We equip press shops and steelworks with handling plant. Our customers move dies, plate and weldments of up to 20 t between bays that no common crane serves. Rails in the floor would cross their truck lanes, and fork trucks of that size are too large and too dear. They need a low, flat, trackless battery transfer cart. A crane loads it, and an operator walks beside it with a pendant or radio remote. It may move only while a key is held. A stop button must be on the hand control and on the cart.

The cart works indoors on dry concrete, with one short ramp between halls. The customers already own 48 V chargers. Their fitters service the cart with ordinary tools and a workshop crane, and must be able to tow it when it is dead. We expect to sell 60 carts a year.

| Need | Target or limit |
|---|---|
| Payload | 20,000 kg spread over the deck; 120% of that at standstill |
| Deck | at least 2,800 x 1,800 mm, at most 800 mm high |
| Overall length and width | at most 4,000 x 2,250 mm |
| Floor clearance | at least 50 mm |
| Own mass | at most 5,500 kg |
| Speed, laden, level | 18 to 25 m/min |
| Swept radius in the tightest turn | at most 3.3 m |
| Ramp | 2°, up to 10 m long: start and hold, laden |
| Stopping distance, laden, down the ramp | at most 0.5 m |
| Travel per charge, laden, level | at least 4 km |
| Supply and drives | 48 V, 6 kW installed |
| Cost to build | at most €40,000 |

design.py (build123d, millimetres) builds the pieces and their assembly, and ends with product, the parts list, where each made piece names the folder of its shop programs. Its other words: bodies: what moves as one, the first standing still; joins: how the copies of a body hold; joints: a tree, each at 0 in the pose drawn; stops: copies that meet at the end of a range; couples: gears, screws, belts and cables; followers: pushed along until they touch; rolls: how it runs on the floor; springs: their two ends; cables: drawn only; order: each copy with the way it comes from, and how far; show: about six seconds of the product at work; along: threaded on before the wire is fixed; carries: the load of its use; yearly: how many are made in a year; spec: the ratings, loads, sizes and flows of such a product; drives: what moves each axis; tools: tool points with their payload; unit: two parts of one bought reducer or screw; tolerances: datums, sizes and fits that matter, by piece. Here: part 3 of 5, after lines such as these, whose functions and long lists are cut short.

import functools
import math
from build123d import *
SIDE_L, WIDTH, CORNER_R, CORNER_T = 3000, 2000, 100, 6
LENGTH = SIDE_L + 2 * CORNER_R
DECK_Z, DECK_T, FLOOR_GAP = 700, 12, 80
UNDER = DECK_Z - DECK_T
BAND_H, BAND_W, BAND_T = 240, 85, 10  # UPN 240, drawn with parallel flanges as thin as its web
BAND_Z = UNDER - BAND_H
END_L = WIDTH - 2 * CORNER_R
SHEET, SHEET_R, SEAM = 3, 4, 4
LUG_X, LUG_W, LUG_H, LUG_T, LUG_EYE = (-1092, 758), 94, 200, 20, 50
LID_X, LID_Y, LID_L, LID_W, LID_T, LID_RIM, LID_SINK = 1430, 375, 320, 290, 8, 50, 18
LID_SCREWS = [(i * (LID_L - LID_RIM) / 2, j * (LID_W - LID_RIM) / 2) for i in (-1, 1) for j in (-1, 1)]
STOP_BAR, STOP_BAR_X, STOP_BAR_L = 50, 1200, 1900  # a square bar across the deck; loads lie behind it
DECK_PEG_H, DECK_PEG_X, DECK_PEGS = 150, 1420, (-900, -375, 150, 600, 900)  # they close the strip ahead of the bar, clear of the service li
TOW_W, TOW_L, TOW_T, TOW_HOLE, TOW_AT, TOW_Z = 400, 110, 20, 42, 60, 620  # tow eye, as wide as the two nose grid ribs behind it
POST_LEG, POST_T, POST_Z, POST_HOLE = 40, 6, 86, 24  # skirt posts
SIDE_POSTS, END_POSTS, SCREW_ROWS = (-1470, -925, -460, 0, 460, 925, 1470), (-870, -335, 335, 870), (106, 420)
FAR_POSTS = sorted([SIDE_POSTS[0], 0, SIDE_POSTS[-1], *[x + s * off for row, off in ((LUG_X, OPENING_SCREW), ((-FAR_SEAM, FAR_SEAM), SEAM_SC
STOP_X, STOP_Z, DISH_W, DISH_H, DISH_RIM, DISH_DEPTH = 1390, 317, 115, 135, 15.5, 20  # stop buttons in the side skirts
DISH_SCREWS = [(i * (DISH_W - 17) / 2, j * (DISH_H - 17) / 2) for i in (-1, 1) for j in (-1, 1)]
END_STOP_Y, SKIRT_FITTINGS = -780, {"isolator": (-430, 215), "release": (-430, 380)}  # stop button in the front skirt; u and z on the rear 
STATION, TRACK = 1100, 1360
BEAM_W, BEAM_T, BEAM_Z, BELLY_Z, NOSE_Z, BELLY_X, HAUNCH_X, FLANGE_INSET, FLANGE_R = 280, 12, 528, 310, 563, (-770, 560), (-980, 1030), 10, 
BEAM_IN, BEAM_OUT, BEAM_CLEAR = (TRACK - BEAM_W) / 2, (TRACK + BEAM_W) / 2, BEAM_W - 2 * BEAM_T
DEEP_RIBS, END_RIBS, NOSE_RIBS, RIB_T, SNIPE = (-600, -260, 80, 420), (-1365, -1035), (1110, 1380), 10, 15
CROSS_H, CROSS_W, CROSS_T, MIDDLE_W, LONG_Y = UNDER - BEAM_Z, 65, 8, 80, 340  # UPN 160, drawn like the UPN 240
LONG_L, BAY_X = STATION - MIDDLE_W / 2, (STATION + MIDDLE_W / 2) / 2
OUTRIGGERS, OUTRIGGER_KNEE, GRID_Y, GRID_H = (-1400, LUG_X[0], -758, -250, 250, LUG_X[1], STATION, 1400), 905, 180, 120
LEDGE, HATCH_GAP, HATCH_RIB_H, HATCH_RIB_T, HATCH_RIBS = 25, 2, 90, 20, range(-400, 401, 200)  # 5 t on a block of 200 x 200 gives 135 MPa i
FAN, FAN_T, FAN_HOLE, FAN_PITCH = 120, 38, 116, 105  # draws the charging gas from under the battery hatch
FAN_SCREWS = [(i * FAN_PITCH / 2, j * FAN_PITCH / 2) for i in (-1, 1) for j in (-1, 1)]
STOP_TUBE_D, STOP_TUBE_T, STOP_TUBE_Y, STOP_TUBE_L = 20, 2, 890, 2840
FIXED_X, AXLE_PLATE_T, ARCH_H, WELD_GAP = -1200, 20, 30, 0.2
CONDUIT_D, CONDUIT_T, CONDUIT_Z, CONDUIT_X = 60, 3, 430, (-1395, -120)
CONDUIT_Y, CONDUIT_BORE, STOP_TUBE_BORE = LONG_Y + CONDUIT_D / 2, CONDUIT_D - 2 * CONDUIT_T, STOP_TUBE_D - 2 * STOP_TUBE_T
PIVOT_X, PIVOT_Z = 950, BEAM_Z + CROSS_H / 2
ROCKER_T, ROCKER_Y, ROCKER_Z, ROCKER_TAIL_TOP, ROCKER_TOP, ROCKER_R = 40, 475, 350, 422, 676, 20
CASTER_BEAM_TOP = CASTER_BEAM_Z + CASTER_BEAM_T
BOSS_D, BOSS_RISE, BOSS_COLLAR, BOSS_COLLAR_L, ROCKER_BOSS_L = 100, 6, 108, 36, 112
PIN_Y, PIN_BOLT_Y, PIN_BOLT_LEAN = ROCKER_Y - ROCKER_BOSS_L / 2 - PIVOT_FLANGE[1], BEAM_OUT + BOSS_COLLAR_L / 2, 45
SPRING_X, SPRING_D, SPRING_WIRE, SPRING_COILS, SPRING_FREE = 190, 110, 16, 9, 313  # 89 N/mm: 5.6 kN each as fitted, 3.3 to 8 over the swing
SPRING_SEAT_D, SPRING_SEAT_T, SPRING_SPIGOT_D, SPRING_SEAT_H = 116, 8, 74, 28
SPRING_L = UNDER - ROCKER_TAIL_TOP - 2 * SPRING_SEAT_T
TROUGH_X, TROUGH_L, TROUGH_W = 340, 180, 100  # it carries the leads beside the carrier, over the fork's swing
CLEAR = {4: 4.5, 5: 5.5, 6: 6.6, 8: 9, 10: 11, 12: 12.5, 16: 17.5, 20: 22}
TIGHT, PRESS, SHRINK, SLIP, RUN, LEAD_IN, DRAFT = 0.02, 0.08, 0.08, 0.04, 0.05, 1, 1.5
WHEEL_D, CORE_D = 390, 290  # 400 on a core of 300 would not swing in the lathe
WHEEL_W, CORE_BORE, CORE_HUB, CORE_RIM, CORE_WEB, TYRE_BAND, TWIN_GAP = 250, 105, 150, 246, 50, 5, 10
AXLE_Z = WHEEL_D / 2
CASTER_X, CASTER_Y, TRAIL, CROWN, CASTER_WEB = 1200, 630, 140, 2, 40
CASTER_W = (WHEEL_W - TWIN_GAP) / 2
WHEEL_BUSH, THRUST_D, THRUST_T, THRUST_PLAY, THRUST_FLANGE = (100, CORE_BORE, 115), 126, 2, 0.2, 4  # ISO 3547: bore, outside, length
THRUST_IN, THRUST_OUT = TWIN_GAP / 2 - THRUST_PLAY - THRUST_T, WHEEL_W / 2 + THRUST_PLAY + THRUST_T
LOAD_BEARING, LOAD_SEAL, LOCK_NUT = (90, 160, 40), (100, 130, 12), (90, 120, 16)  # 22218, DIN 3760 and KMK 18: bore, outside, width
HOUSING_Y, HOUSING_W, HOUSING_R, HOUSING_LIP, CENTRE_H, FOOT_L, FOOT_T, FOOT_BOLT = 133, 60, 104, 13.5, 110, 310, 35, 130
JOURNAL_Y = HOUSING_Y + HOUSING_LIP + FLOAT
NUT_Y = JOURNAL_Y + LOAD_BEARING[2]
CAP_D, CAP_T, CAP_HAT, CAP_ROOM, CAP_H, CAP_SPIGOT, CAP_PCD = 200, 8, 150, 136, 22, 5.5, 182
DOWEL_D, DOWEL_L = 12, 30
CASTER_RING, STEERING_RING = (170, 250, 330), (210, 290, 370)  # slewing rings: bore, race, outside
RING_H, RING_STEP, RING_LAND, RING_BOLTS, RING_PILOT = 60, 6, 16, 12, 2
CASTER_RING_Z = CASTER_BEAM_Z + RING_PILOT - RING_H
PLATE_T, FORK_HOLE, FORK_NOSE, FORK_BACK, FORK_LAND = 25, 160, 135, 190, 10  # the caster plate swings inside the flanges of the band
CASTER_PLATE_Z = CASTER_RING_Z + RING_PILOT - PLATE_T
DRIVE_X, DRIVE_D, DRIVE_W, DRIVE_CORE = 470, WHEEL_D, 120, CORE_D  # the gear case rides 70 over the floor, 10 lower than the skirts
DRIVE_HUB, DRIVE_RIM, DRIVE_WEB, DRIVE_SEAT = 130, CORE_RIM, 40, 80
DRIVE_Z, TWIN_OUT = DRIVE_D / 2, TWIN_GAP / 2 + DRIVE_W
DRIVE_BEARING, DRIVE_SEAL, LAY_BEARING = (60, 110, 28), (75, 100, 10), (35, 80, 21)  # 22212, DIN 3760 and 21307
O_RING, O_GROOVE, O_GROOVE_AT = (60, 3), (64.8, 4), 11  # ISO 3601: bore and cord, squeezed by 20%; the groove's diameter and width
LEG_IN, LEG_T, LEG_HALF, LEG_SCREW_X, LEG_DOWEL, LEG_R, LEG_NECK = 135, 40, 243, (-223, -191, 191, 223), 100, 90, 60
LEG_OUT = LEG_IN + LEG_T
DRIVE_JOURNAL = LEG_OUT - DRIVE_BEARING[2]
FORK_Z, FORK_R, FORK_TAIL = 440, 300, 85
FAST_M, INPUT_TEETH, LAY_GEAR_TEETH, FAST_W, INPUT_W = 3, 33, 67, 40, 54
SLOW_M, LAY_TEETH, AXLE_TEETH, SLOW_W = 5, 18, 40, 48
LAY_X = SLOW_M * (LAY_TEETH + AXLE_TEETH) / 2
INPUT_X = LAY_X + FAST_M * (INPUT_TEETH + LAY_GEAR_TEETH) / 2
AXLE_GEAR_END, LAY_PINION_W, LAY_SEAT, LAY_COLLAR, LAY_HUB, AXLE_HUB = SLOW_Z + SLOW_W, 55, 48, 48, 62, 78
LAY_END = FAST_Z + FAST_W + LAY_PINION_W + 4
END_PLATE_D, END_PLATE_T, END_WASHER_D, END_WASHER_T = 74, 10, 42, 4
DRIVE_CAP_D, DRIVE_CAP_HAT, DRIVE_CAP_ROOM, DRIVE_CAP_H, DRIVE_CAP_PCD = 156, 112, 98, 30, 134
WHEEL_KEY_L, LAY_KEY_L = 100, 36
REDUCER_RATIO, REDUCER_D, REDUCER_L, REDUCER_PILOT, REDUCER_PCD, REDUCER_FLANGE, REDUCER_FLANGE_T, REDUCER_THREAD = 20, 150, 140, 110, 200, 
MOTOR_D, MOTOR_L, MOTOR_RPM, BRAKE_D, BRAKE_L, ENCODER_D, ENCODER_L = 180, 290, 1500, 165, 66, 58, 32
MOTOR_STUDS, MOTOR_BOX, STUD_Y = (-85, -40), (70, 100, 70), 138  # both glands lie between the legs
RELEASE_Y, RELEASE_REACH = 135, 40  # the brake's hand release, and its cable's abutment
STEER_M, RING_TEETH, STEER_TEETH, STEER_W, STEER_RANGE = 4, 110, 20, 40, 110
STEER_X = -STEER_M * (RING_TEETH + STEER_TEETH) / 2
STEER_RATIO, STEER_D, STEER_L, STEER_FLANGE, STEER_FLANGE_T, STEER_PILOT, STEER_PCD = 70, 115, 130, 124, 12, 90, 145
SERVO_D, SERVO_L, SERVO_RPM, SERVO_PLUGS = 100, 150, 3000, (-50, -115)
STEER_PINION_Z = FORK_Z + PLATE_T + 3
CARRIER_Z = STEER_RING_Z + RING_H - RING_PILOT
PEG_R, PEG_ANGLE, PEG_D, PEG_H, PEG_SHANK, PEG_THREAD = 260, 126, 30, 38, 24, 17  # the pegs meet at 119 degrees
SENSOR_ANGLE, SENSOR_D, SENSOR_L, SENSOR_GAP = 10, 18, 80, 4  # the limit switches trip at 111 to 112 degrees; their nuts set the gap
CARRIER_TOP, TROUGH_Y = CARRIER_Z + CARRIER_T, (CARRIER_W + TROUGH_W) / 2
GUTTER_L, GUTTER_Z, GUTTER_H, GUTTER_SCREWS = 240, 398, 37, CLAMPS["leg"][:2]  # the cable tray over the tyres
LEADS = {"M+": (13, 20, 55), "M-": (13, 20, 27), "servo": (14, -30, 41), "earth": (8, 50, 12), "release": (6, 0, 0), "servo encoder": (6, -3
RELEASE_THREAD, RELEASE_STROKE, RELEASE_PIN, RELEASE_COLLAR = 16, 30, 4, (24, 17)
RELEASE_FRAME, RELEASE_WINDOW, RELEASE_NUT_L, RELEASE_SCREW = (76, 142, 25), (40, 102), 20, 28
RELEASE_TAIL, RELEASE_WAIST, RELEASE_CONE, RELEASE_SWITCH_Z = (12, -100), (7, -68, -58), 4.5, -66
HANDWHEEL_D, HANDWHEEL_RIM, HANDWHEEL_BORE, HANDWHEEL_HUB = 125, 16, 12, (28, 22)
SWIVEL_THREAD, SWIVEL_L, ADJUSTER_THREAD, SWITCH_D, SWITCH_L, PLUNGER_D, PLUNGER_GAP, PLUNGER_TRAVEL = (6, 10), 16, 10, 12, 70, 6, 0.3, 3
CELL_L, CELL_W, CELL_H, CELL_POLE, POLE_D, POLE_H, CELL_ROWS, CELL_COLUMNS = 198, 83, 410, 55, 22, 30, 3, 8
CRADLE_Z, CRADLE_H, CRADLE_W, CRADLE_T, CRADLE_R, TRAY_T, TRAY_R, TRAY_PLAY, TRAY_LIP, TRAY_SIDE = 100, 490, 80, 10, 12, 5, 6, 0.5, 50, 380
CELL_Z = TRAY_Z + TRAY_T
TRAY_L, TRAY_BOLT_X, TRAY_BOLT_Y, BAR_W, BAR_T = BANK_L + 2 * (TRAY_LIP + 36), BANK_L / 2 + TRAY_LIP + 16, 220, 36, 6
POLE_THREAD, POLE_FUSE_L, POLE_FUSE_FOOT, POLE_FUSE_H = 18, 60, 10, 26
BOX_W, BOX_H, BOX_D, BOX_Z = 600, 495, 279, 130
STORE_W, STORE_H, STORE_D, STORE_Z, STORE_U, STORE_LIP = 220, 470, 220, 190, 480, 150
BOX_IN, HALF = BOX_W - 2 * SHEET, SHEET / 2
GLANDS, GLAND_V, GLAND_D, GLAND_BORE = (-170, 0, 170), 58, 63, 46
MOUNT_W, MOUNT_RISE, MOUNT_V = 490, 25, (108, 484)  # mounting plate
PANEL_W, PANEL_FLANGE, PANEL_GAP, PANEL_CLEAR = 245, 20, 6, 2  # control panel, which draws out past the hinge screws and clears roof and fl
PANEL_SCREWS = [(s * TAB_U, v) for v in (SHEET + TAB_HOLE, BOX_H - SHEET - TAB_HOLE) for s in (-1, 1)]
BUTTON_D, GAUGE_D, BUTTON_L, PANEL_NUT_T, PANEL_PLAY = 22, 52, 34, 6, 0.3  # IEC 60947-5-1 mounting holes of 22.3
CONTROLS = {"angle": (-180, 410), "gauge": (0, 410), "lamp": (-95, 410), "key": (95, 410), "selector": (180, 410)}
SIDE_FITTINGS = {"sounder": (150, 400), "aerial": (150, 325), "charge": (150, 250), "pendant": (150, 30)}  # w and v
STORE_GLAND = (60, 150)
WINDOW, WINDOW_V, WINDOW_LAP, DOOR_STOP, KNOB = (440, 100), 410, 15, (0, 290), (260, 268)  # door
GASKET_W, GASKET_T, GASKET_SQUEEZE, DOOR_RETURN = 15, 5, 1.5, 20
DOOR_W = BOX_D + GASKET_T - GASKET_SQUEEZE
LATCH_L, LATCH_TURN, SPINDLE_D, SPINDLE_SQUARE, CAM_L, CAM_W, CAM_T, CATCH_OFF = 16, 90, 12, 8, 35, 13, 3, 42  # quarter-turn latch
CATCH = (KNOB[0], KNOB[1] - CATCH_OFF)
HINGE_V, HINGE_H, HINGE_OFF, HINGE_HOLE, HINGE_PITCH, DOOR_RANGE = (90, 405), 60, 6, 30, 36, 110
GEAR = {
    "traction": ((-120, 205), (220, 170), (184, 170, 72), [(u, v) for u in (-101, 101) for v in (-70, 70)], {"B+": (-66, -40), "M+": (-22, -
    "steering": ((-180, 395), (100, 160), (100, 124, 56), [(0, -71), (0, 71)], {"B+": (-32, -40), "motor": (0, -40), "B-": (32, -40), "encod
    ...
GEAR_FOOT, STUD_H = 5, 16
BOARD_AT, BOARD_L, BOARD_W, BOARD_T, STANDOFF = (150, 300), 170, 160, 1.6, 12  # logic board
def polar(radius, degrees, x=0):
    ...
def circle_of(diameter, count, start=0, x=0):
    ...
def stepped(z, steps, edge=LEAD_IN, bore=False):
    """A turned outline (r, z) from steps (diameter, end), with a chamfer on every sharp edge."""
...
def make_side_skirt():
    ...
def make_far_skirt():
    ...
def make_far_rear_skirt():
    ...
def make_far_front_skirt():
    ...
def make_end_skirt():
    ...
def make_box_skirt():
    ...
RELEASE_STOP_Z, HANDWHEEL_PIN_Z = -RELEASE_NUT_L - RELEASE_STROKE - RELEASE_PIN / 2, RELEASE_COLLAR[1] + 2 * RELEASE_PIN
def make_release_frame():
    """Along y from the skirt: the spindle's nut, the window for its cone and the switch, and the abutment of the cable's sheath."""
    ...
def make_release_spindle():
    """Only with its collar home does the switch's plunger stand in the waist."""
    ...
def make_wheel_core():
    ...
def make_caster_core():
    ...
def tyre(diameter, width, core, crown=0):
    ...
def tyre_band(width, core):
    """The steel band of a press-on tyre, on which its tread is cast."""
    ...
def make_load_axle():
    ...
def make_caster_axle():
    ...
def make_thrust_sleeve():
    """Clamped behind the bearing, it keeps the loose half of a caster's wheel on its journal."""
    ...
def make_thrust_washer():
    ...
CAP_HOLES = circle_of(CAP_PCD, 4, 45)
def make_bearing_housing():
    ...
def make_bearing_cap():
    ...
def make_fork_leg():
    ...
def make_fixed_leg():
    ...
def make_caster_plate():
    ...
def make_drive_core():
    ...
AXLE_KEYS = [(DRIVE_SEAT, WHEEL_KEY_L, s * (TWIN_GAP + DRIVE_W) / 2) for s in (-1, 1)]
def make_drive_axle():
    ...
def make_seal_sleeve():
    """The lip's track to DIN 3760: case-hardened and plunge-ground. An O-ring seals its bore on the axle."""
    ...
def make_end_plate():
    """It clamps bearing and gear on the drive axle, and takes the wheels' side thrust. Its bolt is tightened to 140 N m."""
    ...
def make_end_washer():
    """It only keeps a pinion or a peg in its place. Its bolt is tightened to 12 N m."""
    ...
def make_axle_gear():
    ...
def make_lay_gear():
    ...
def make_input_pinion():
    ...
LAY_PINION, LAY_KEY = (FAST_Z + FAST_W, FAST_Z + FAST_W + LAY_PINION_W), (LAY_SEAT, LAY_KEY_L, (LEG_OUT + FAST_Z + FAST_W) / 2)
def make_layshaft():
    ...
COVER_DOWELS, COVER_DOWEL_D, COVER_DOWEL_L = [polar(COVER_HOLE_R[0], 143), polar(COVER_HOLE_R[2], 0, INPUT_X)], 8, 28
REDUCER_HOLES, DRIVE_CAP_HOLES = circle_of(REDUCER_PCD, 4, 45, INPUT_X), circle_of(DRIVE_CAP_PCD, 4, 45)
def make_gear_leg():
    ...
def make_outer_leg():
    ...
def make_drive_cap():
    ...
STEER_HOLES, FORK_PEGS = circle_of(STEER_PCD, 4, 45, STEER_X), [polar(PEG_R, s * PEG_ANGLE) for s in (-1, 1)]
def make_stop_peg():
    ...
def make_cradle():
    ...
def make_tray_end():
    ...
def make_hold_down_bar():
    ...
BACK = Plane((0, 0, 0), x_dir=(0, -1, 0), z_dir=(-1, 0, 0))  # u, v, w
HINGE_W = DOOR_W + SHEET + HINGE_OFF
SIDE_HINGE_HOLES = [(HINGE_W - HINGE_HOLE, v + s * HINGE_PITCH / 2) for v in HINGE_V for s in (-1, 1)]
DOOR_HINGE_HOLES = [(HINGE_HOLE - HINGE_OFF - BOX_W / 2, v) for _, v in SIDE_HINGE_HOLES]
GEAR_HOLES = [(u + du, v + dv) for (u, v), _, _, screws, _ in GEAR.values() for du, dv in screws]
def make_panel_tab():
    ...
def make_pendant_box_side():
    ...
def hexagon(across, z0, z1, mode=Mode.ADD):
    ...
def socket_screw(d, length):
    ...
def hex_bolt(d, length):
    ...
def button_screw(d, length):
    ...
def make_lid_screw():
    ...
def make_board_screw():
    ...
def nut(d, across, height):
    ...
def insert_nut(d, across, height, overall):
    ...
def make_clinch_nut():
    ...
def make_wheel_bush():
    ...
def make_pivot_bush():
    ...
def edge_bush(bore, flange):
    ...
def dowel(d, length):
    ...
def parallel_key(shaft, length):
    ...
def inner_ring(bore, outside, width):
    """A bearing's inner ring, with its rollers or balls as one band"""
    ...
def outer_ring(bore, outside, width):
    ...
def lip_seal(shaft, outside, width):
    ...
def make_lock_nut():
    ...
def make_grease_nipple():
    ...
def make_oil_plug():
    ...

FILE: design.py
def make_breather():
    with BuildPart() as part:
        rod(16, -12, 0)
        hexagon(22, 0, 7)
        rod(18, 7, 16)
        holes(6, -12, 12)
    return part.part


RING_THREAD, RING_SINK = 32, 17


def slewing_inner(ring):
    """A slewing ring's inner ring with its rollers, tapped from below."""
    bore, race, _ = ring
    with BuildPart() as part:
        revolve(turned(stepped(0, [(race - 2, 20), (race + 16, 40), (race - 2, RING_H - RING_STEP)], 0), stepped(0, [(bore, RING_H - RING_STEP)], bore=True)), Axis.Z)
        holes(16, 0, RING_THREAD, ring_holes(*ring)[0])
    return part.part


def outer_race(bore, race, outside):
    return turned(stepped(RING_STEP, [(outside, RING_H)], 0.5), stepped(RING_STEP, [(race + 2, 20 - RUN), (race + 16 + RUN, 40 + RUN), (race + 2, RING_H)], 0))


def make_caster_ring_outer():
    with BuildPart() as part:
        revolve(outer_race(*CASTER_RING), Axis.Z)
        holes(CLEAR[16], 0, RING_H, RING_OUTER_HOLES)
        holes(26, 0, RING_STEP + RING_SINK, RING_OUTER_HOLES)
    return part.part


def make_steering_ring_outer():
    with BuildPart() as part:
        extrude(toothed(STEER_M, RING_TEETH, RING_STEP), RING_H - 2 * RING_STEP, dir=(0, 0, 1))
        holes(STEERING_RING[2] - 10, 0, RING_H)
        revolve(outer_race(*STEERING_RING), Axis.Z)
        holes(16, RING_H - RING_THREAD, RING_H, CARRIER_RING_HOLES)
    return part.part

def make_sleeve_o_ring():
    bore, cord = O_RING
    with BuildPart() as part:
        Torus((bore + cord) / 2, cord / 2)
    return part.part


def make_handwheel():
    hub, high = HANDWHEEL_HUB
    with BuildPart() as part:
        revolve(turned(stepped(0, [(hub, high - 5), (HANDWHEEL_D - HANDWHEEL_RIM, high)], 0), stepped(0, [(HANDWHEEL_BORE, high)], 0.5, bore=True)), Axis.Z)
        with Locations((0, 0, high + 1)):
            Torus((HANDWHEEL_D - HANDWHEEL_RIM) / 2, HANDWHEEL_RIM / 2)
        with Locations(Plane.YZ), Locations((0, HANDWHEEL_PIN_Z - RELEASE_COLLAR[1])):
            Hole(RELEASE_PIN / 2, hub)
    return part.part


def make_cable_swivel():
    """The cable's nipple turns in it; its inside is left out"""
    with BuildPart() as part:
        rod(SWIVEL_THREAD[0], 2 - SWIVEL_THREAD[1], 0)
        hexagon(10, 0, SWIVEL_L)
    return part.part


def make_cable_adjuster():
    with BuildPart() as part:
        rod(ADJUSTER_THREAD, -14, 16)
        hexagon(16, 0, 5)
        hexagon(13, 16, 28)
        holes(LEADS["release"][0] + 0.5, -14, 28)
    return part.part


# The release switch lies along z from the tip of its plunger.
SWITCH_NOSE, SWITCH_CASE, PLUNGER_COLLAR = 10, 42, (9, 14, 17)


def make_release_switch():
    d, start, end = PLUNGER_COLLAR
    with BuildPart() as part:
        revolve(turned(stepped(SWITCH_NOSE, [(SWITCH_D, SWITCH_CASE), (20, SWITCH_L)], 0.5)), Axis.Z)
        holes(PLUNGER_D + RUN, SWITCH_NOSE, start)
        holes(d + RUN, start, end + PLUNGER_TRAVEL)
    return part.part


def make_release_plunger():
    with BuildPart() as part:
        with Locations((0, 0, PLUNGER_D / 2)):
            Sphere(PLUNGER_D / 2, arc_size2=0, align=(Align.CENTER, Align.CENTER, Align.MAX))
        rod(PLUNGER_D, PLUNGER_D / 2, PLUNGER_COLLAR[1])
        rod(*PLUNGER_COLLAR)
    return part.part


# The traction gear motor stands with its flange on z = 0, shaft up.
MOTOR_END = -REDUCER_L - MOTOR_L
BRAKE_END = MOTOR_END - BRAKE_L


def reducer_case(diameter, length, pilot):
    """Output bearings at the top, ring gear in the middle, the motor's adapter below."""
    return turned(stepped(-length, [(diameter, 0), (pilot - SLIP, 5)]), stepped(-length, [(40, 20 - length), (diameter - 24, -40), (50 + RUN, 5)], 0))


def reducer_output(diameter, length, shoulder, end, spline):
    """Planet carrier and splined output shaft."""
    with BuildPart() as part:
        revolve(turned(stepped(-52, [(diameter - 30, -40 - RUN), (50, 6), (58, 9), (spline[2] + 8, shoulder), (spline[1] - TIGHT, end)], 0)), Axis.Z)
        rod((diameter - 44) / 2, 24 - length, -52, at=circle_of((diameter - 6) / 2, 3))
        prism(straight_splines(*spline), shoulder, end)
        holes(10, end - 22, end)
    return part.part


def make_traction_reducer():
    with BuildPart() as part:
        with BuildSketch():
            RectangleRounded(REDUCER_FLANGE, REDUCER_FLANGE, 12)
            Circle(REDUCER_D / 2 - 5, mode=Mode.SUBTRACT)
        extrude(amount=-REDUCER_FLANGE_T)
        revolve(reducer_case(REDUCER_D, REDUCER_L, REDUCER_PILOT), Axis.Z)
        rod(MOTOR_D, -REDUCER_L, 14 - REDUCER_L)
        holes(40, -REDUCER_L, 14 - REDUCER_L)
        holes(CLEAR[10], -REDUCER_FLANGE_T, 0, circle_of(REDUCER_PCD, 4, 45))
        rod(13, 14 - REDUCER_L, 22 - REDUCER_L, at=circle_of(MOTOR_D - 22, 6))
    return part.part


def make_traction_motor():
    top, (wide, long, high) = -REDUCER_L, MOTOR_BOX
    with BuildPart() as part:
        revolve(turned(stepped(MOTOR_END, [(MOTOR_D, MOTOR_END + 70), (MOTOR_D - 4, top - 25), (MOTOR_D, top)], 2), stepped(MOTOR_END, [(28 + RUN, MOTOR_END + 18), (MOTOR_D - 20, MOTOR_END + 75), (112, top - 45), (MOTOR_D - 20, top - 18), (28 + RUN, top)], 0)), Axis.Z)
        middle = top + sum(MOTOR_STUDS) / 2
        block((-wide / 2, wide / 2), (MOTOR_D / 2 - 16, MOTOR_D / 2 + high), (middle - long / 2, middle + long / 2))  # terminal box
        with Locations(*[Location((-wide / 2, STUD_Y, top + z), (0, 90, 0)) for z in MOTOR_STUDS]):
            Cylinder(12, 2 * STUD_H)
        with Locations((0, 0, MOTOR_END + 45)), PolarLocations(MOTOR_D / 2 - 5, 12):  # cooling slots over the brushes
            Box(16, 14, 32, mode=Mode.SUBTRACT)
    return part.part


def make_traction_rotor():
    top = -REDUCER_L
    with BuildPart() as part:
        revolve(turned(stepped(BRAKE_END - ENCODER_L + 8, [(12, BRAKE_END + 2), (28, MOTOR_END + 18 + RUN), (36, MOTOR_END + 26), (80, MOTOR_END + 66), (110, top - 36), (36, top - 18 - RUN), (28, top + 18), (17, -53)], 0)), Axis.Z)
    return part.part


def make_traction_brake():
    with BuildPart() as part:
        revolve(turned(stepped(BRAKE_END, [(BRAKE_D, MOTOR_END)], 2), stepped(BRAKE_END, [(32, MOTOR_END - 18), (BRAKE_D - 24, MOTOR_END - 6), (32, MOTOR_END)], 0)), Axis.Z)
        for z in (BRAKE_END + 12, BRAKE_END + 12 + RELEASE_REACH):  # hand release and abutment
            block((-6, 6), (BRAKE_D / 2 - 2, RELEASE_Y + 7), (z, z + 8))
        block((-BRAKE_D / 2 - 12, 4 - BRAKE_D / 2), (-10, 10), (BRAKE_END + 8, BRAKE_END + 28))  # plug
    return part.part


def make_brake_disc():
    with BuildPart() as part:
        rod(BRAKE_D - 30, MOTOR_END - 17.7, MOTOR_END - 6.3)
        holes(28, BRAKE_END, MOTOR_END)
    return part.part


def make_traction_encoder():
    with BuildPart() as part:
        rod(ENCODER_D, BRAKE_END - ENCODER_L, BRAKE_END)
        holes(13, BRAKE_END - ENCODER_L + 6, BRAKE_END)
        block((-ENCODER_D / 2 - 12, 4 - ENCODER_D / 2), (-8, 8), (BRAKE_END - 26, BRAKE_END - 10))  # plug
    return part.part


def make_steering_reducer():
    with BuildPart() as part:
        with BuildSketch():
            RectangleRounded(STEER_FLANGE, STEER_FLANGE, 10)
            Circle(STEER_D / 2 - 5, mode=Mode.SUBTRACT)
        extrude(amount=-STEER_FLANGE_T)
        revolve(reducer_case(STEER_D, STEER_L, STEER_PILOT), Axis.Z)
        holes(CLEAR[10], -STEER_FLANGE_T, 0, circle_of(STEER_PCD, 4, 45))
    return part.part


def make_steering_motor():
    top, end = -STEER_L, -STEER_L - SERVO_L
    with BuildPart() as part:
        with BuildSketch(Plane.XY.offset(end + 30)):
            RectangleRounded(SERVO_D, SERVO_D, 22)
        extrude(amount=SERVO_L - 30)
        rod(SERVO_D - 10, end, end + 30)  # absolute encoder
        revolve(turned(stepped(end + 10, [(19 + RUN, end + 44), (42, top - 14), (19 + RUN, top)], 0)), Axis.Z, mode=Mode.SUBTRACT)
        for z in SERVO_PLUGS:
            block((-10, 10), (SERVO_D / 2 - 2, SERVO_D / 2 + STUD_H), (top + z - 10, top + z + 10))
    return part.part


def make_steering_rotor():
    top, end = -STEER_L, -STEER_L - SERVO_L
    with BuildPart() as part:
        revolve(turned(stepped(end + 12, [(19, end + 44 + RUN), (40, top - 14 - RUN), (19, top + 18), (16, -53)], 0)), Axis.Z)
    return part.part


def make_limit_switch():
    with BuildPart() as part:
        rod(SENSOR_D, 0, SENSOR_L - 12)
        rod(12, SENSOR_L - 12, SENSOR_L)
    return part.part


def make_cell():
    with BuildPart() as part:
        with BuildSketch():
            RectangleRounded(CELL_W, CELL_L, 5)
        extrude(amount=CELL_H)
        chamfer(part.edges().group_by(Axis.Z)[0], 4)
        rod(POLE_D, CELL_H, CELL_H + POLE_H, at=[(0, s * CELL_POLE) for s in (-1, 1)])
        holes(10, CELL_H + POLE_H - POLE_THREAD, CELL_H + POLE_H, [(0, s * CELL_POLE) for s in (-1, 1)])
        rod(36, CELL_H, CELL_H + 18)  # vent cap
    return part.part


def make_pole_fuse():
    with BuildPart() as part:
        block((-14, 14), (-14, 14), (0, POLE_FUSE_FOOT))
        block((-14, 14), (14, POLE_FUSE_L), (0, POLE_FUSE_H))
        holes(CLEAR[10], 0, POLE_FUSE_FOOT)
    return part.part


def switchgear(name):
    _, foot, (wide, high, deep), screws, terminals = GEAR[name]
    with BuildPart() as part:
        with BuildSketch():
            RectangleRounded(*foot, 4)
        extrude(amount=GEAR_FOOT)
        with BuildSketch(Plane.XY.offset(GEAR_FOOT)):
            RectangleRounded(wide, high, 8)
        extrude(amount=deep - GEAR_FOOT)
        holes(CLEAR[5], 0, GEAR_FOOT, screws)
        rod(16, deep, deep + STUD_H, at=list(terminals.values()))
    return part.part


def panel_fitting(d, head, grip=None, bore=0):
    """A threaded barrel that goes through a panel, with steps (diameter, end) in front and perhaps a key or lever."""
    with BuildPart() as part:
        revolve(turned(stepped(-BUTTON_L, [(d, 0), *head], 0.8)), Axis.Z)
        if grip:
            block((-grip[0] / 2, grip[0] / 2), (-grip[1] / 2, grip[1] / 2), (head[-1][1], head[-1][1] + grip[2]))
        if bore:
            holes(bore, -BUTTON_L, head[-1][1])
    return part.part


def hinge_leaf(moving):
    """Half a friction hinge about z. A dog on the pin ends its swing."""
    knuckle = HINGE_H / 6
    with BuildSketch(Plane.XY.offset(-knuckle)) as dog:
        Circle(5 + RUN * moving)
        Polygon((0, 0), *[polar(10, a) for a in ((0, 45, 90, 145, 90 + DOOR_RANGE) if moving else (0, 45, 90))], align=None, mode=Mode.INTERSECT)
    with BuildPart() as part:
        if moving:
            block((HINGE_OFF - SHEET, HINGE_OFF), (-HINGE_HOLE - 10, -10), (-HINGE_H / 2, HINGE_H / 2))
            block((HINGE_OFF - SHEET, HINGE_OFF), (-10, 0), (RUN - knuckle, knuckle - RUN))
            rod(14, RUN - knuckle, knuckle - RUN)
            holes(6 + RUN, -knuckle, knuckle)
            extrude(dog.sketch, 2 * knuckle, mode=Mode.SUBTRACT)
        else:
            block((10, HINGE_HOLE + 10), (-HINGE_OFF, SHEET - HINGE_OFF), (-HINGE_H / 2, HINGE_H / 2))
            for s in (-1, 1):
                block((0, 10), (-HINGE_OFF, SHEET - HINGE_OFF), (s * knuckle, s * HINGE_H / 2))
                rod(14, s * knuckle, s * HINGE_H / 2)
            rod(6, -knuckle, knuckle)
            extrude(dog.sketch, 2 * knuckle)
        with Locations(Plane.YZ if moving else Plane.XZ), Locations(*[(-HINGE_HOLE if moving else HINGE_HOLE, s * HINGE_PITCH / 2) for s in (-1, 1)]):
            Hole(CLEAR[5] / 2, 10)
    return part.part


CAM_Z = -LATCH_L - 0.2


def make_latch_housing():
    """Two lugs on its tail end the cam's turn."""
    with BuildPart() as part:
        revolve(turned(stepped(-LATCH_L, [(BUTTON_D, 0), (28, 4)], 0), stepped(-LATCH_L, [(SPINDLE_D, 4)], 0)), Axis.Z)
        block((0, 6), (CAM_W / 2, 9), (-LATCH_L - CAM_T, -LATCH_L))
        block((-9, -CAM_W / 2), (-6, 0), (-LATCH_L - CAM_T, -LATCH_L))
    return part.part


def make_door_knob():
    with BuildPart() as part:
        revolve(turned(stepped(CAM_Z, [(SPINDLE_D - RUN, 4.1), (26, 10)], 0)), Axis.Z)
        block((-18, 18), (-4, 4), (10, 24))
        with Locations((0, 0, CAM_Z)):
            Box(SPINDLE_SQUARE - RUN, SPINDLE_SQUARE - RUN, 2 * CAM_T)
        holes(5, CAM_Z - CAM_T, CAM_Z + 8)
    return part.part


def make_latch_cam():
    with BuildPart() as part:
        with BuildSketch(Plane.XY.offset(CAM_Z)):
            with Locations(((CAM_L - CAM_W / 2) / 2, 0)):
                SlotOverall(CAM_L + CAM_W / 2, CAM_W)
        extrude(amount=-CAM_T)
        rod(CAM_W, CAM_Z - CAM_T - 2, CAM_Z)
        with Locations((0, 0, CAM_Z)):
            Box(SPINDLE_SQUARE, SPINDLE_SQUARE, 2 * CAM_T, mode=Mode.SUBTRACT)
        holes(CLEAR[5], CAM_Z - CAM_T - 2, CAM_Z)
    return part.part


def make_door_catch():
    """The cam runs in under the cone of its head, and draws the door on to the gasket."""
    grip = DOOR_W + SHEET + CAM_Z - PANEL_W
    with BuildPart() as part:
        revolve(turned([(2.5, -8), (2.5, 0), (7, 0), (7, 5), (5, 5), (5, grip), (9, grip), (14, grip + 2), (14, grip + 4)]), Axis.Z)
    return part.part


def make_door_gasket():
    with BuildPart() as part:
        with BuildSketch():
            Rectangle(BOX_W, BOX_H)
            Rectangle(BOX_W - 2 * GASKET_W, BOX_H - 2 * GASKET_W, mode=Mode.SUBTRACT)
        extrude(amount=GASKET_T)
    return part.part


def make_stop_dish():
    wide, high = DISH_W - 2 * DISH_RIM, DISH_H - 2 * DISH_RIM
    with BuildPart() as part:
        with BuildSketch():
            RectangleRounded(DISH_W, DISH_H, 8)
        extrude(amount=SHEET)
        with BuildSketch():
            RectangleRounded(wide, high, 8)
        extrude(amount=-DISH_DEPTH - SHEET)
        with BuildSketch(Plane.XY.offset(SHEET)):
            RectangleRounded(wide - 2 * SHEET, high - 2 * SHEET, 8 - SHEET)
        extrude(amount=-DISH_DEPTH - SHEET, mode=Mode.SUBTRACT)
        holes(BUTTON_D + PANEL_PLAY, -DISH_DEPTH - SHEET, 0)
        holes(CLEAR[5], 0, SHEET, DISH_SCREWS)
    return part.part


def make_battery_fan():
    """Frame, hub and the struts that guard it; the impeller is left out"""
    with BuildPart() as part:
        with BuildSketch():
            RectangleRounded(FAN, FAN, 6)
            Circle(FAN_HOLE / 2, mode=Mode.SUBTRACT)
        extrude(amount=FAN_T)
        rod(50, 4, FAN_T)
        with Locations((0, 0, FAN_T - 1.5)), PolarLocations(0, 12, angular_range=180):
            Box(FAN_HOLE + 2, 3, 3)
        holes(CLEAR[4], 0, FAN_T, FAN_SCREWS)
    return part.part


def make_standoff():
    with BuildPart() as part:
        hexagon(5.5, 0, STANDOFF)
        rod(3, -6, 0)
        holes(3, STANDOFF - 7, STANDOFF)
    return part.part


PENDANT_H = 190


def make_pendant():
    with BuildPart() as part:
        with BuildSketch():
            RectangleRounded(70, 60, 10)
        extrude(amount=PENDANT_H)
        rod(16, PENDANT_H, PENDANT_H + 24)
        with Locations(Plane.XZ.offset(30)):
            rod(18, 0, 5, at=[(u, v) for u in (-15, 15) for v in (40, 75, 110)])
            rod(32, 0, 18, at=[(0, 155)])
    return part.part


def make_radio_remote():
    with BuildPart() as part:
        with BuildSketch() as plan:
            Polygon(*both_sides([(22, -60), (36, -10), (38, 60)]), align=None)
            fillet(plan.vertices(), 16)
        extrude(amount=24)
        rod(15, 24, 26, at=[(u, v) for u in (-22, 0, 22) for v in (12, 36)])
        rod(30, 24, 38, at=[(0, -24)])  # stop button
    return part.part


# ---------------------------------------------------------------- Places
FLIP, STAND = Rot(180, 0, 0), Rot(90, 0, 0)
ACROSS = Plane.YZ.location
LIE = Plane((0, 0, 0), x_dir=(0, 0, -1), z_dir=(1, 0, 0)).location  # a section lies along x, its flanges toward +y
SIDES = (-1, 1)
WALLS = [(Rot(0, 0, 0) * Pos(0, -WIDTH / 2, 0), SIDE_POSTS), (Rot(0, 0, 180) * Pos(0, -WIDTH / 2, 0), [-x for x in FAR_POSTS]), (Rot(0, 0, 90) * Pos(0, -LENGTH / 2, 0), END_POSTS), (Rot(0, 0, 270) * Pos(0, -LENGTH / 2, 0), END_POSTS)]
SWIVELS = [Pos(CASTER_X, s * CASTER_Y, 0) for s in SIDES]
WHEELS = [Pos(FIXED_X, s * TRACK / 2, AXLE_Z) for s in SIDES] + [swivel * Pos(-TRAIL, 0, AXLE_Z) for swivel in SWIVELS]
OUTWARD = [Rot(0, 0, 180) * Rot(-90, 0, 0), Rot(-90, 0, 0)]  # z toward -y and +y, with -y up
HUBS = [wheel * side for wheel in WHEELS for side in OUTWARD]
FIXED_AXLES, CASTER_AXLES = ([wheel * OUTWARD[1] for wheel in pair] for pair in (WHEELS[:2], WHEELS[2:]))
CASTER_HALVES = [axle * Pos(0, 0, s * (TWIN_GAP + CASTER_W) / 2) for axle in CASTER_AXLES for s in SIDES]  # pressed on, and loose
PIVOT, UNIT = Pos(PIVOT_X, 0, PIVOT_Z), Pos(DRIVE_X, 0, 0)
PIN_BOLTS = PIVOT * Rot(0, -PIN_BOLT_LEAN, 0)  # x along the bolts, which go in from below between two outriggers
PINS = [PIN_BOLTS * side for side in OUTWARD]
SPRINGS = [Pos(SPRING_X, s * ROCKER_Y, ROCKER_TAIL_TOP + SPRING_SEAT_T) for s in SIDES]
PEGS = [UNIT * Pos(x, y, FORK_Z + PLATE_T) for x, y in FORK_PEGS] + [UNIT * Pos(PEG_R, 0, CARRIER_Z) * FLIP]
GEAR_SIDE = UNIT * Pos(0, 0, DRIVE_Z) * STAND
FAR_SIDE = GEAR_SIDE * Rot(0, 180, 0)
LAY_TURN = 180 / LAY_TEETH
INPUT_TURN = 180 + (180 - LAY_TURN * LAY_GEAR_TEETH) / INPUT_TEETH
LAY, INPUT = GEAR_SIDE * Pos(LAY_X, 0, 0), GEAR_SIDE * Pos(INPUT_X, 0, 0)
MOTOR, STEER = INPUT * Pos(0, 0, LEG_IN), UNIT * Pos(STEER_X, 0, FORK_Z)
STEER_TURN, PINION_SEAT = Rot(0, 0, 180 / STEER_TEETH), STEER_PINION_Z - FORK_Z
BATTERY, DRIVE_BAY = (Pos(s * BAY_X, 0, 0) for s in SIDES)
FAN_SEAT = Pos(-STATION, 0, BEAM_Z + CROSS_H / 2) * ACROSS
CELLS = [((column - (CELL_COLUMNS - 1) / 2) * CELL_W, (row - 1) * CELL_L * (-1) ** column) for column in range(CELL_COLUMNS) for row in range(CELL_ROWS)]
POLE_FUSE = BATTERY * Pos(CELLS[-1][0], CELLS[-1][1] - CELL_POLE, CELL_Z + CELL_H + POLE_H)
BOX, STORE = Pos(-LENGTH / 2, 0, BOX_Z), Pos(-LENGTH / 2, -STORE_U, STORE_Z)
WALL, STORE_WALL = BOX * BACK.location, STORE * BACK.location
MOUNT, DOOR = WALL * Pos(0, 0, SHEET + MOUNT_RISE), WALL * Pos(0, 0, DOOR_W + SHEET)
DISHES = [WALLS[k][0] * Pos(x, 0, STOP_Z) * STAND for k, x in ((1, STOP_X), (1, -STOP_X), (2, END_STOP_Y), (0, -STOP_X), (0, STOP_X))]
STOPS, STOP_SKIRTS = ("stop", "rear stop", "front stop", "end stop", "right rear stop", "right front stop"), ("Far rear skirt", "Far front skirt", "End skirt")
SIDE_PLATE = Rot(0, 0, 180) * STAND  # x outward from the end wall, y up, z toward +y
HINGE_SIDE, SOCKET_SIDE = BOX * Pos(0, BOX_IN / 2, 0) * SIDE_PLATE, BOX * Pos(0, -BOX_W / 2, 0) * SIDE_PLATE
HINGES = [BOX * Pos(-HINGE_W, BOX_W / 2 + HINGE_OFF, v) for v in HINGE_V]
FITTINGS = {name: WALL * Pos(u, v, PANEL_W) for name, (u, v) in CONTROLS.items()}
FITTINGS |= {name: HINGE_SIDE * Pos(*SIDE_FITTINGS[name], SHEET) for name in ("sounder", "aerial", "charge")}
FITTINGS |= {"pendant": SOCKET_SIDE * Pos(*SIDE_FITTINGS["pendant"], 0) * FLIP, "gland": STORE * Pos(-STORE_GLAND[1], -STORE_GLAND[0], 0) * FLIP}
FITTINGS |= {"stop": DOOR * Pos(*DOOR_STOP), "latch": DOOR * Pos(*KNOB) * Rot(0, 0, -90)} | {name: dish * Pos(0, 0, -DISH_DEPTH) for name, dish in zip(STOPS[1:], DISHES)}
FITTINGS |= {name: WALLS[3][0] * Pos(u, 0, z) * STAND for name, (u, z) in SKIRT_FITTINGS.items()}
SMALL_FITTINGS, LARGE_FITTINGS = ("lamp", "key", "selector", "sounder", "aerial", "pendant", "gland", "latch", *STOPS), ("gauge", "angle", "charge", "isolator")
BEHIND = Pos(0, 0, -SHEET - PANEL_NUT_T)
RELEASE = FITTINGS["release"] * Pos(0, 0, -SHEET)
SPINDLE, RELEASE_SWITCH = RELEASE * Rot(0, 0, 90), RELEASE * Pos(-RELEASE_WAIST[0] / 2 - PLUNGER_GAP, 0, RELEASE_SWITCH_Z) * Rot(0, -90, 0)
CLINCHED = {"Mounting plate-1": [MOUNT * Pos(u, v, -SHEET) * FLIP for u, v in GEAR_HOLES],
            "Control panel-1": [WALL * Pos(*CATCH, PANEL_W - SHEET) * FLIP],
            **{f"Panel tab-{k}": [WALL * Pos(u, v, PANEL_W - 2 * SHEET) * FLIP] for k, (u, v) in enumerate(PANEL_SCREWS, 1)},
            "Hinge side-1": [HINGE_SIDE * Pos(w, v, 0) * FLIP for w, v in SIDE_HINGE_HOLES],
            "Door-1": [DOOR * Pos(u, v, -SHEET) * FLIP for u, v in DOOR_HINGE_HOLES],
            **{f"{skirt}-1": [dish * Pos(x, y, -SHEET) * FLIP for x, y in DISH_SCREWS] for skirt, dish in zip(STOP_SKIRTS, DISHES)},
            "Side skirt-1": [dish * Pos(x, y, -SHEET) * FLIP for dish in DISHES[3:] for x, y in DISH_SCREWS],
            "Cable tray-1": [side * Pos(x, y, LEG_IN - SHEET) * FLIP for side in (GEAR_SIDE, FAR_SIDE) for x, y in GUTTER_SCREWS]}
PENDANT = STORE * Pos(-60, 55, SHEET) * Rot(0, 0, -90)

if __name__ == "__main__":
    web, top_flange, bottom_flange, deep_rib, end_rib = make_beam_web(), make_top_flange(), make_bottom_flange(), make_deep_rib(), make_end_rib()
    side_channel, long_channel, pin_channel, outrigger, grid_rib = make_side_channel(), make_long_channel(), make_pin_channel(), make_outrigger(), make_grid_rib()
    corner, lug, post, conduit, nose_rib, nose_grid_rib = make_corner(), make_lifting_lug(), make_skirt_post(), make_conduit(), make_nose_rib(), make_nose_grid_rib()
    deck_peg, hatch_rib, lid_screw, dish, tab, stop_bush = make_deck_peg(), make_hatch_rib(), make_lid_screw(), make_stop_dish(), make_panel_tab(), edge_bush(STOP_TUBE_BORE, STOP_TUBE_D - 1)
    rocker_beam, axle_plate, rocker_boss, pivot_boss = make_rocker_beam(), make_axle_plate(), make_rocker_boss(), make_pivot_boss()
    tie, trough, spring, spring_seat, o_ring = make_rocker_tie(), make_lead_trough(), make_rocker_spring(), make_spring_seat(), make_sleeve_o_ring()
    pivot_bush, pivot_pin, pin_nut = make_pivot_bush(), make_pivot_pin(), insert_nut(12, 18, 10.8, 14.4)
    core, load_tyre, axle, housing, cap = make_wheel_core(), tyre(WHEEL_D, WHEEL_W, CORE_D), make_load_axle(), make_bearing_housing(), make_bearing_cap()
    load_inner, load_outer, load_seal, lock_nut, nipple = inner_ring(*LOAD_BEARING), outer_ring(*LOAD_BEARING), lip_seal(*LOAD_SEAL), make_lock_nut(), make_grease_nipple()
    fixed_leg, fork_leg, caster_plate, ring_inner, ring_outer, pin = make_fixed_leg(), make_fork_leg(), make_caster_plate(), slewing_inner(CASTER_RING), make_caster_ring_outer(), dowel(DOWEL_D, DOWEL_L)
    drive_core, drive_tyre, sleeve, end_plate, end_washer = make_drive_core(), tyre(DRIVE_D, DRIVE_W, DRIVE_CORE), make_seal_sleeve(), make_end_plate(), make_end_washer()
    load_band, caster_band, drive_band = tyre_band(WHEEL_W, CORE_D), tyre_band(CASTER_W, CORE_D), tyre_band(DRIVE_W, DRIVE_CORE)
    caster_axle, caster_core, caster_tyre = make_caster_axle(), make_caster_core(), tyre(WHEEL_D, CASTER_W, CORE_D, CROWN)
    wheel_bush, thrust_washer, thrust_sleeve = make_wheel_bush(), make_thrust_washer(), make_thrust_sleeve()
    conduit_bush, clinch_nut, bar_nut = edge_bush(CONDUIT_BORE, CONDUIT_D - 1), make_clinch_nut(), insert_nut(8, 13, 6.8, 9.2)
    drive_inner, drive_outer, drive_seal = inner_ring(*DRIVE_BEARING), outer_ring(*DRIVE_BEARING), lip_seal(*DRIVE_SEAL)
    lay_inner, lay_outer, wheel_key, cover_pin, oil_plug = inner_ring(*LAY_BEARING), outer_ring(*LAY_BEARING), parallel_key(DRIVE_SEAT, WHEEL_KEY_L), dowel(COVER_DOWEL_D, COVER_DOWEL_L), make_oil_plug()
    peg, sensor, sensor_nut, stop_button = make_stop_peg(), make_limit_switch(), nut(SENSOR_D, 24, 4), panel_fitting(BUTTON_D, [(30, 8), (24, 22), (40, 36)])
    cradle, tray_end, bar, cell = make_cradle(), make_tray_end(), make_hold_down_bar(), make_cell()
    store_side, fixed_leaf, door_leaf, standoff, board_screw = make_pendant_box_side(), hinge_leaf(False), hinge_leaf(True), make_standoff(), make_board_screw()
    gland, gland_nut = panel_fitting(GLAND_D, [(76, 8), (70, 22)], bore=GLAND_BORE), nut(GLAND_D, 75, PANEL_NUT_T)
    button_nut, gauge_nut = nut(BUTTON_D, 27, PANEL_NUT_T), nut(GAUGE_D, 60, PANEL_NUT_T)
    assembly = Compound(children=[
        Pos(0, 0, UNDER) * make_deck(),  # Deck-1
        Pos(STOP_BAR_X, 0, DECK_Z) * STAND * make_stop_bar(),  # Stop bar-1
        *[Pos(DECK_PEG_X, y, DECK_Z) * deck_peg for y in DECK_PEGS],  # Deck peg
        Pos(LENGTH / 2, 0, TOW_Z) * make_tow_eye(),  # Tow eye-1
        *[Pos(0, s * TRACK / 2 + j * (BEAM_W - BEAM_T) / 2 + BEAM_T / 2, 0) * STAND * web for s in SIDES for j in SIDES],  # Beam web
        *[Pos(0, s * TRACK / 2, UNDER - BEAM_T) * top_flange for s in SIDES],  # Top flange

        *[Pos(0, s * TRACK / 2, 0) * bottom_flange for s in SIDES],  # Bottom flange
        *[Pos(x - RIB_T / 2, s * TRACK / 2, UNDER - BEAM_T) * ACROSS * deep_rib for s in SIDES for x in DEEP_RIBS],  # Deep rib
        *[Pos(x - RIB_T / 2, s * TRACK / 2, UNDER - BEAM_T) * ACROSS * end_rib for s in SIDES for x in END_RIBS],  # End rib
        *[Pos(x - RIB_T / 2, s * TRACK / 2, UNDER - BEAM_T) * ACROSS * nose_rib for s in SIDES for x in NOSE_RIBS],  # Nose rib
        *[wall * Pos(0, 0, BAND_Z + BAND_H / 2) * LIE * side_channel for wall, _ in WALLS[:2]],  # Side channel
        WALLS[2][0] * Pos(0, 0, BAND_Z + BAND_H / 2) * LIE * make_end_channel(),  # End channel-1
        WALLS[3][0] * Pos(0, 0, BAND_Z + BAND_H / 2) * LIE * make_box_channel(),  # Box channel-1
        Pos(-STATION, 0, BEAM_Z + CROSS_H / 2) * Rot(0, 0, 90) * LIE * make_cross_channel(),  # Cross channel-1
        Pos(STATION, 0, NOSE_Z) * ACROSS * make_bulkhead(),  # Bulkhead-1
        Pos(0, 0, BEAM_Z + CROSS_H / 2) * Rot(0, 0, 90) * LIE * make_middle_beam(),  # Middle beam-1
        *[BATTERY * Pos(0, s * LONG_Y, BEAM_Z + CROSS_H / 2) * Rot(90 - 90 * s, 0, 0) * LIE * long_channel for s in SIDES],  # Long channel
        *[DRIVE_BAY * Pos(0, s * LONG_Y, BEAM_Z + CROSS_H / 2) * Rot(90 - 90 * s, 0, 0) * LIE * pin_channel for s in SIDES],  # Pin channel
        *[Pos(x, 0, 0) * Rot(0, 0, 90 - 90 * s) * Pos(-RIB_T / 2, 0, 0) * ACROSS * outrigger for s in SIDES for x in OUTRIGGERS],  # Outrigger
        *[Rot(0, 0, 180) * Pos(0, s * GRID_Y + RIB_T / 2, 0) * STAND * grid_rib for s in SIDES],  # Grid rib
        *[Pos(0, s * GRID_Y + RIB_T / 2, 0) * STAND * nose_grid_rib for s in SIDES],  # Nose grid rib
        *[Pos(i * SIDE_L / 2, j * END_L / 2, FLOOR_GAP) * Rot(0, 0, 90 * k) * corner for k, (i, j) in enumerate(((1, 1), (-1, 1), (-1, -1), (1, -1)))],  # Corner
        *[Pos(x - LUG_T / 2, s * (WIDTH / 2 - LUG_W / 2 - 2 * SHEET), BAND_Z) * ACROSS * lug for s in SIDES for x in LUG_X],  # Lifting lug
        *[wall * Pos(x - POST_HOLE, SHEET, POST_Z) * post for wall, posts in WALLS for x in posts],  # Skirt post
        Pos(-STOP_TUBE_L / 2, STOP_TUBE_Y, BEAM_Z - STOP_TUBE_D / 2) * Rot(0, 90, 0) * make_stop_conduit(),  # Stop conduit-1
        *[Pos(s * STOP_TUBE_L / 2, STOP_TUBE_Y, BEAM_Z - STOP_TUBE_D / 2) * Rot(0, 90 * s, 0) * stop_bush for s in SIDES],  # Stop conduit bush
        *[place * Pos(0, 0, y) * pivot_boss for place in PINS for y in (BEAM_IN + BEAM_T, BEAM_OUT)],  # Pivot boss
        *[Pos(x, 0, 0) * ACROSS * axle_plate for x in AXLE_PLATES],  # Axle plate
        *[hub * Pos(0, -CENTRE_H, HOUSING_Y) * Rot(0, 0, 180) * fixed_leg for hub in HUBS[:4]],  # Fixed leg
        *[Pos(CONDUIT_X[0], s * CONDUIT_Y, CONDUIT_Z) * Rot(0, 90, 0) * conduit for s in SIDES],  # Conduit
        *[Pos(x, s * CONDUIT_Y, CONDUIT_Z) * Rot(0, 90 * way, 0) * conduit_bush for way, x in zip((-1, 1, -1), (*CONDUIT_X, TIES[0])) for s in SIDES],  # Conduit bush
        *[Pos(x, *PULL_HOLE) * Rot(0, -90, 0) * stop_bush for x in AXLE_PLATES],  # Pull cable bush
        *[BATTERY * Pos(s * TRAY_BOLT_X, 0, CRADLE_Z) * Rot(0, 0, 90) * cradle for s in SIDES],  # Cradle
        BATTERY * Pos(0, 0, UNDER) * make_hatch(),  # Hatch-1
        DRIVE_BAY * Pos(0, 0, UNDER) * make_drive_hatch(),  # Drive hatch-1
        *[bay * Pos(x - HATCH_RIB_T / 2, 0, UNDER) * ACROSS * hatch_rib for bay in (BATTERY, DRIVE_BAY) for x in HATCH_RIBS],  # Hatch rib
        FAN_SEAT * make_battery_fan(),  # Battery fan-1
        *[FAN_SEAT * Pos(x, y, FAN_T) * socket_screw(4, 45) for x, y in FAN_SCREWS],  # Fan screw
        Pos(LID_X, LID_Y, DECK_Z) * make_service_lid(),  # Service lid-1
        *[Pos(LID_X + x, LID_Y + y, DECK_Z + LID_T) * lid_screw for x, y in LID_SCREWS],  # Lid screw
        Pos(0, SHEET - WIDTH / 2, 0) * STAND * make_side_skirt(),  # Side skirt-1
        Pos(0, WIDTH / 2, 0) * STAND * make_far_skirt(),  # Far skirt-1
        Pos(0, WIDTH / 2, 0) * STAND * make_far_rear_skirt(),  # Far rear skirt-1
        Pos(0, WIDTH / 2, 0) * STAND * make_far_front_skirt(),  # Far front skirt-1
        WALLS[2][0] * Pos(0, SHEET, 0) * STAND * make_end_skirt(),  # End skirt-1
        WALLS[3][0] * Pos(0, SHEET, 0) * STAND * make_box_skirt(),  # Box skirt-1
        *[wall * Pos(x, 0, z) * STAND * button_screw(6, 10) for wall, posts in WALLS for x in posts for z in SCREW_ROWS],  # Skirt screw
        *[place * dish for place in DISHES],  # Stop dish
        *[place * Pos(x, y, SHEET) * button_screw(5, 10) for place in DISHES for x, y in DISH_SCREWS],  # Dish screw
        FITTINGS["isolator"] * panel_fitting(GAUGE_D, [(72, 8), (56, 20)], (14, 56, 22)),  # Battery isolator-1
        RELEASE * Pos(0, -RELEASE_FRAME[2] / 2, 0) * Rot(-90, 0, 0) * make_release_frame(),  # Release frame-1
        *[FITTINGS["release"] * Pos(s * RELEASE_SCREW, 0, 0) * button_screw(6, 12) for s in SIDES],  # Release screw
        SPINDLE * make_release_spindle(),  # Release spindle-1
        SPINDLE * Pos(0, 0, RELEASE_COLLAR[1]) * make_handwheel(),  # Handwheel-1
        *[SPINDLE * Pos(-HANDWHEEL_HUB[0] / 2, 0, z) * Rot(0, 90, 0) * dowel(RELEASE_PIN, HANDWHEEL_HUB[0]) for z in (RELEASE_STOP_Z, HANDWHEEL_PIN_Z)],  # Release pin
        RELEASE * Pos(0, 0, RELEASE_TAIL[1]) * FLIP * make_cable_swivel(),  # Cable swivel-1
        RELEASE * Pos(0, 0, -RELEASE_FRAME[1]) * FLIP * make_cable_adjuster(),  # Cable adjuster-1
        RELEASE_SWITCH * make_release_switch(),  # Release switch-1
        RELEASE_SWITCH * make_release_plunger(),  # Release plunger-1
        RELEASE * Pos(-RELEASE_FRAME[0] / 2, 0, RELEASE_SWITCH_Z) * Rot(0, -90, 0) * nut(SWITCH_D, 17, 4),  # Release switch nut-1

        *[Pos(0, s * ROCKER_Y + ROCKER_T / 2, 0) * STAND * rocker_beam for s in SIDES],  # Rocker beam
        *[Pos(x, 0, 0) * ACROSS * tie for x in TIES],  # Rocker tie
        Pos(CASTER_X, 0, CASTER_BEAM_TOP) * Rot(0, 0, 90) * FLIP * make_caster_beam(),  # Caster beam-1
        *[Pos(TROUGH_X, s * TROUGH_Y, CARRIER_Z) * Rot(0, 0, 90) * trough for s in SIDES],  # Lead trough
        *[place * spring for place in SPRINGS],  # Rocker spring
        *[place * end * Pos(0, 0, -SPRING_SEAT_T) * spring_seat for end in (Pos(0, 0, 0), Pos(0, 0, SPRING_L) * FLIP) for place in SPRINGS],  # Spring seat
        *[place * Pos(0, 0, ROCKER_Y - ROCKER_BOSS_L / 2) * rocker_boss for place in PINS],  # Rocker boss
        *[PIVOT * Pos(0, s * ROCKER_Y, 0) * side * Pos(0, 0, ROCKER_BOSS_L / 2) * pivot_bush for s in SIDES for side in OUTWARD],  # Pivot bush
        *[place * Pos(0, 0, PIN_Y) * pivot_pin for place in PINS],  # Pivot pin
        *[PIN_BOLTS * Pos(-BOSS_COLLAR / 2, s * PIN_BOLT_Y, 0) * Rot(0, -90, 0) * socket_screw(12, 130) for s in SIDES],  # Pin bolt
        *[PIN_BOLTS * Pos(BOSS_COLLAR / 2, s * PIN_BOLT_Y, 0) * Rot(0, 90, 0) * pin_nut for s in SIDES],  # Pin nut

        *[place * axle for place in FIXED_AXLES],  # Load axle
        *[place * core for place in FIXED_AXLES],  # Wheel core
        *[place * load_tyre for place in FIXED_AXLES],  # Load tyre
        *[place * load_band for place in FIXED_AXLES],  # Load band
        *[place * caster_axle for place in CASTER_AXLES],  # Caster axle
        *[place * caster_core for place in CASTER_HALVES],  # Caster core
        *[place * caster_tyre for place in CASTER_HALVES],  # Caster tyre
        *[place * caster_band for place in CASTER_HALVES],  # Caster band
        *[place * wheel_bush for place in CASTER_HALVES[1::2]],  # Wheel bush
        *[place * Pos(0, 0, z) * thrust_washer for place in CASTER_AXLES for z in (THRUST_IN, THRUST_OUT - THRUST_T)],  # Thrust washer
        *[place * thrust_sleeve for place in CASTER_AXLES],  # Thrust sleeve
        *[hub * Pos(0, 0, HOUSING_Y) * housing for hub in HUBS],  # Bearing housing
        *[hub * Pos(0, 0, HOUSING_Y) * load_seal for hub in HUBS],  # Load seal
        *[hub * Pos(0, 0, JOURNAL_Y) * load_inner for hub in HUBS],  # Load bearing inner
        *[hub * Pos(0, 0, JOURNAL_Y) * load_outer for hub in HUBS],  # Load bearing outer
        *[hub * Pos(0, 0, NUT_Y) * lock_nut for hub in HUBS],  # Lock nut
        *[hub * Pos(0, 0, HOUSING_Y + HOUSING_W) * cap for hub in HUBS],  # Bearing cap
        *[hub * Pos(x, y, HOUSING_Y + HOUSING_W + CAP_T) * socket_screw(8, 20) for hub in HUBS for x, y in CAP_HOLES],  # Cap screw
        *[hub * Pos(0, 0, HOUSING_Y + HOUSING_W + CAP_H) * nipple for hub in HUBS],  # Grease nipple
        *[hub * Pos(0, DOWEL_L / 2 - CENTRE_H, HOUSING_Y + HOUSING_W / 2) * STAND * pin for hub in HUBS],  # Dowel
        *[hub * Pos(s * FOOT_BOLT, FOOT_T - CENTRE_H, HOUSING_Y + HOUSING_W / 2) * Rot(-90, 0, 0) * socket_screw(20, 70) for hub in HUBS for s in SIDES],  # Housing bolt
        *[swivel * Pos(0, 0, CASTER_RING_Z) * ring_inner for swivel in SWIVELS],  # Caster ring inner
        *[swivel * Pos(0, 0, CASTER_RING_Z) * ring_outer for swivel in SWIVELS],  # Caster ring outer
        *[swivel * Pos(x, y, CASTER_RING_Z + RING_STEP + RING_SINK) * FLIP * socket_screw(16, 60) for swivel in SWIVELS for x, y in RING_OUTER_HOLES],  # Pad screw
        *[swivel * Pos(0, 0, CASTER_PLATE_Z) * caster_plate for swivel in SWIVELS],  # Caster plate
        *[hub * Pos(0, -CENTRE_H, HOUSING_Y) * Rot(0, 0, 180) * fork_leg for hub in HUBS[4:]],  # Fork leg
        *[swivel * Pos(x, y, CASTER_PLATE_Z) * FLIP * hex_bolt(16, 50) for swivel in SWIVELS for x, y in RING_INNER_HOLES],  # Ring bolt

        GEAR_SIDE * make_drive_axle(),  # Drive axle-1
        *[GEAR_SIDE * Pos(0, 0, z) * drive_core for _, _, z in AXLE_KEYS[:2]],  # Drive core
        *[GEAR_SIDE * Pos(0, 0, z) * drive_tyre for _, _, z in AXLE_KEYS[:2]],  # Drive tyre
        *[GEAR_SIDE * Pos(0, 0, z) * drive_band for _, _, z in AXLE_KEYS[:2]],  # Drive band
        *[GEAR_SIDE * Pos(0, 0, z) * wheel_key for _, _, z in AXLE_KEYS[:2]],  # Wheel key
        *[side * sleeve for side in (GEAR_SIDE, FAR_SIDE)],  # Seal sleeve
        *[side * Pos(0, 0, TWIN_OUT + O_GROOVE_AT) * o_ring for side in (GEAR_SIDE, FAR_SIDE)],  # Sleeve O-ring
        *[side * Pos(0, 0, LEG_IN) * drive_seal for side in (GEAR_SIDE, FAR_SIDE)],  # Drive seal
        *[side * Pos(0, 0, DRIVE_JOURNAL) * drive_inner for side in (GEAR_SIDE, FAR_SIDE)],  # Drive bearing inner
        *[side * Pos(0, 0, DRIVE_JOURNAL) * drive_outer for side in (GEAR_SIDE, FAR_SIDE)],  # Drive bearing outer
        GEAR_SIDE * make_axle_gear(),  # Axle gear-1
        *[side * Pos(0, 0, z) * end_plate for side, z in ((GEAR_SIDE, AXLE_GEAR_END), (FAR_SIDE, LEG_OUT))],  # End plate
        *[side * Pos(0, 0, z + END_PLATE_T) * hex_bolt(16, 35) for side, z in ((GEAR_SIDE, AXLE_GEAR_END), (FAR_SIDE, LEG_OUT))],  # End bolt
        GEAR_SIDE * Pos(0, 0, LEG_IN) * make_gear_leg(),  # Gear leg-1
        FAR_SIDE * Pos(0, 0, LEG_IN) * make_outer_leg(),  # Outer leg-1
        FAR_SIDE * Pos(0, 0, LEG_OUT) * make_drive_cap(),  # Drive cap-1
        *[FAR_SIDE * Pos(x, y, LEG_OUT + CAP_T) * socket_screw(8, 20) for x, y in DRIVE_CAP_HOLES],  # Cap screw
        FAR_SIDE * Pos(0, 0, LEG_OUT + DRIVE_CAP_H) * nipple,  # Grease nipple
        LAY * Rot(0, 0, LAY_TURN) * make_layshaft(),  # Layshaft-1
        LAY * Rot(0, 0, LAY_TURN) * make_lay_gear(),  # Lay gear-1
        LAY * Rot(0, 0, LAY_TURN) * Pos(0, 0, LAY_KEY[2]) * parallel_key(*LAY_KEY[:2]),  # Lay key-1
        *[LAY * Pos(0, 0, z) * lay_inner for z in (LEG_OUT - LAY_BEARING[2], LAY_END)],  # Lay bearing inner
        *[LAY * Pos(0, 0, z) * lay_outer for z in (LEG_OUT - LAY_BEARING[2], LAY_END)],  # Lay bearing outer
        INPUT * Rot(0, 0, INPUT_TURN) * make_input_pinion(),  # Input pinion-1
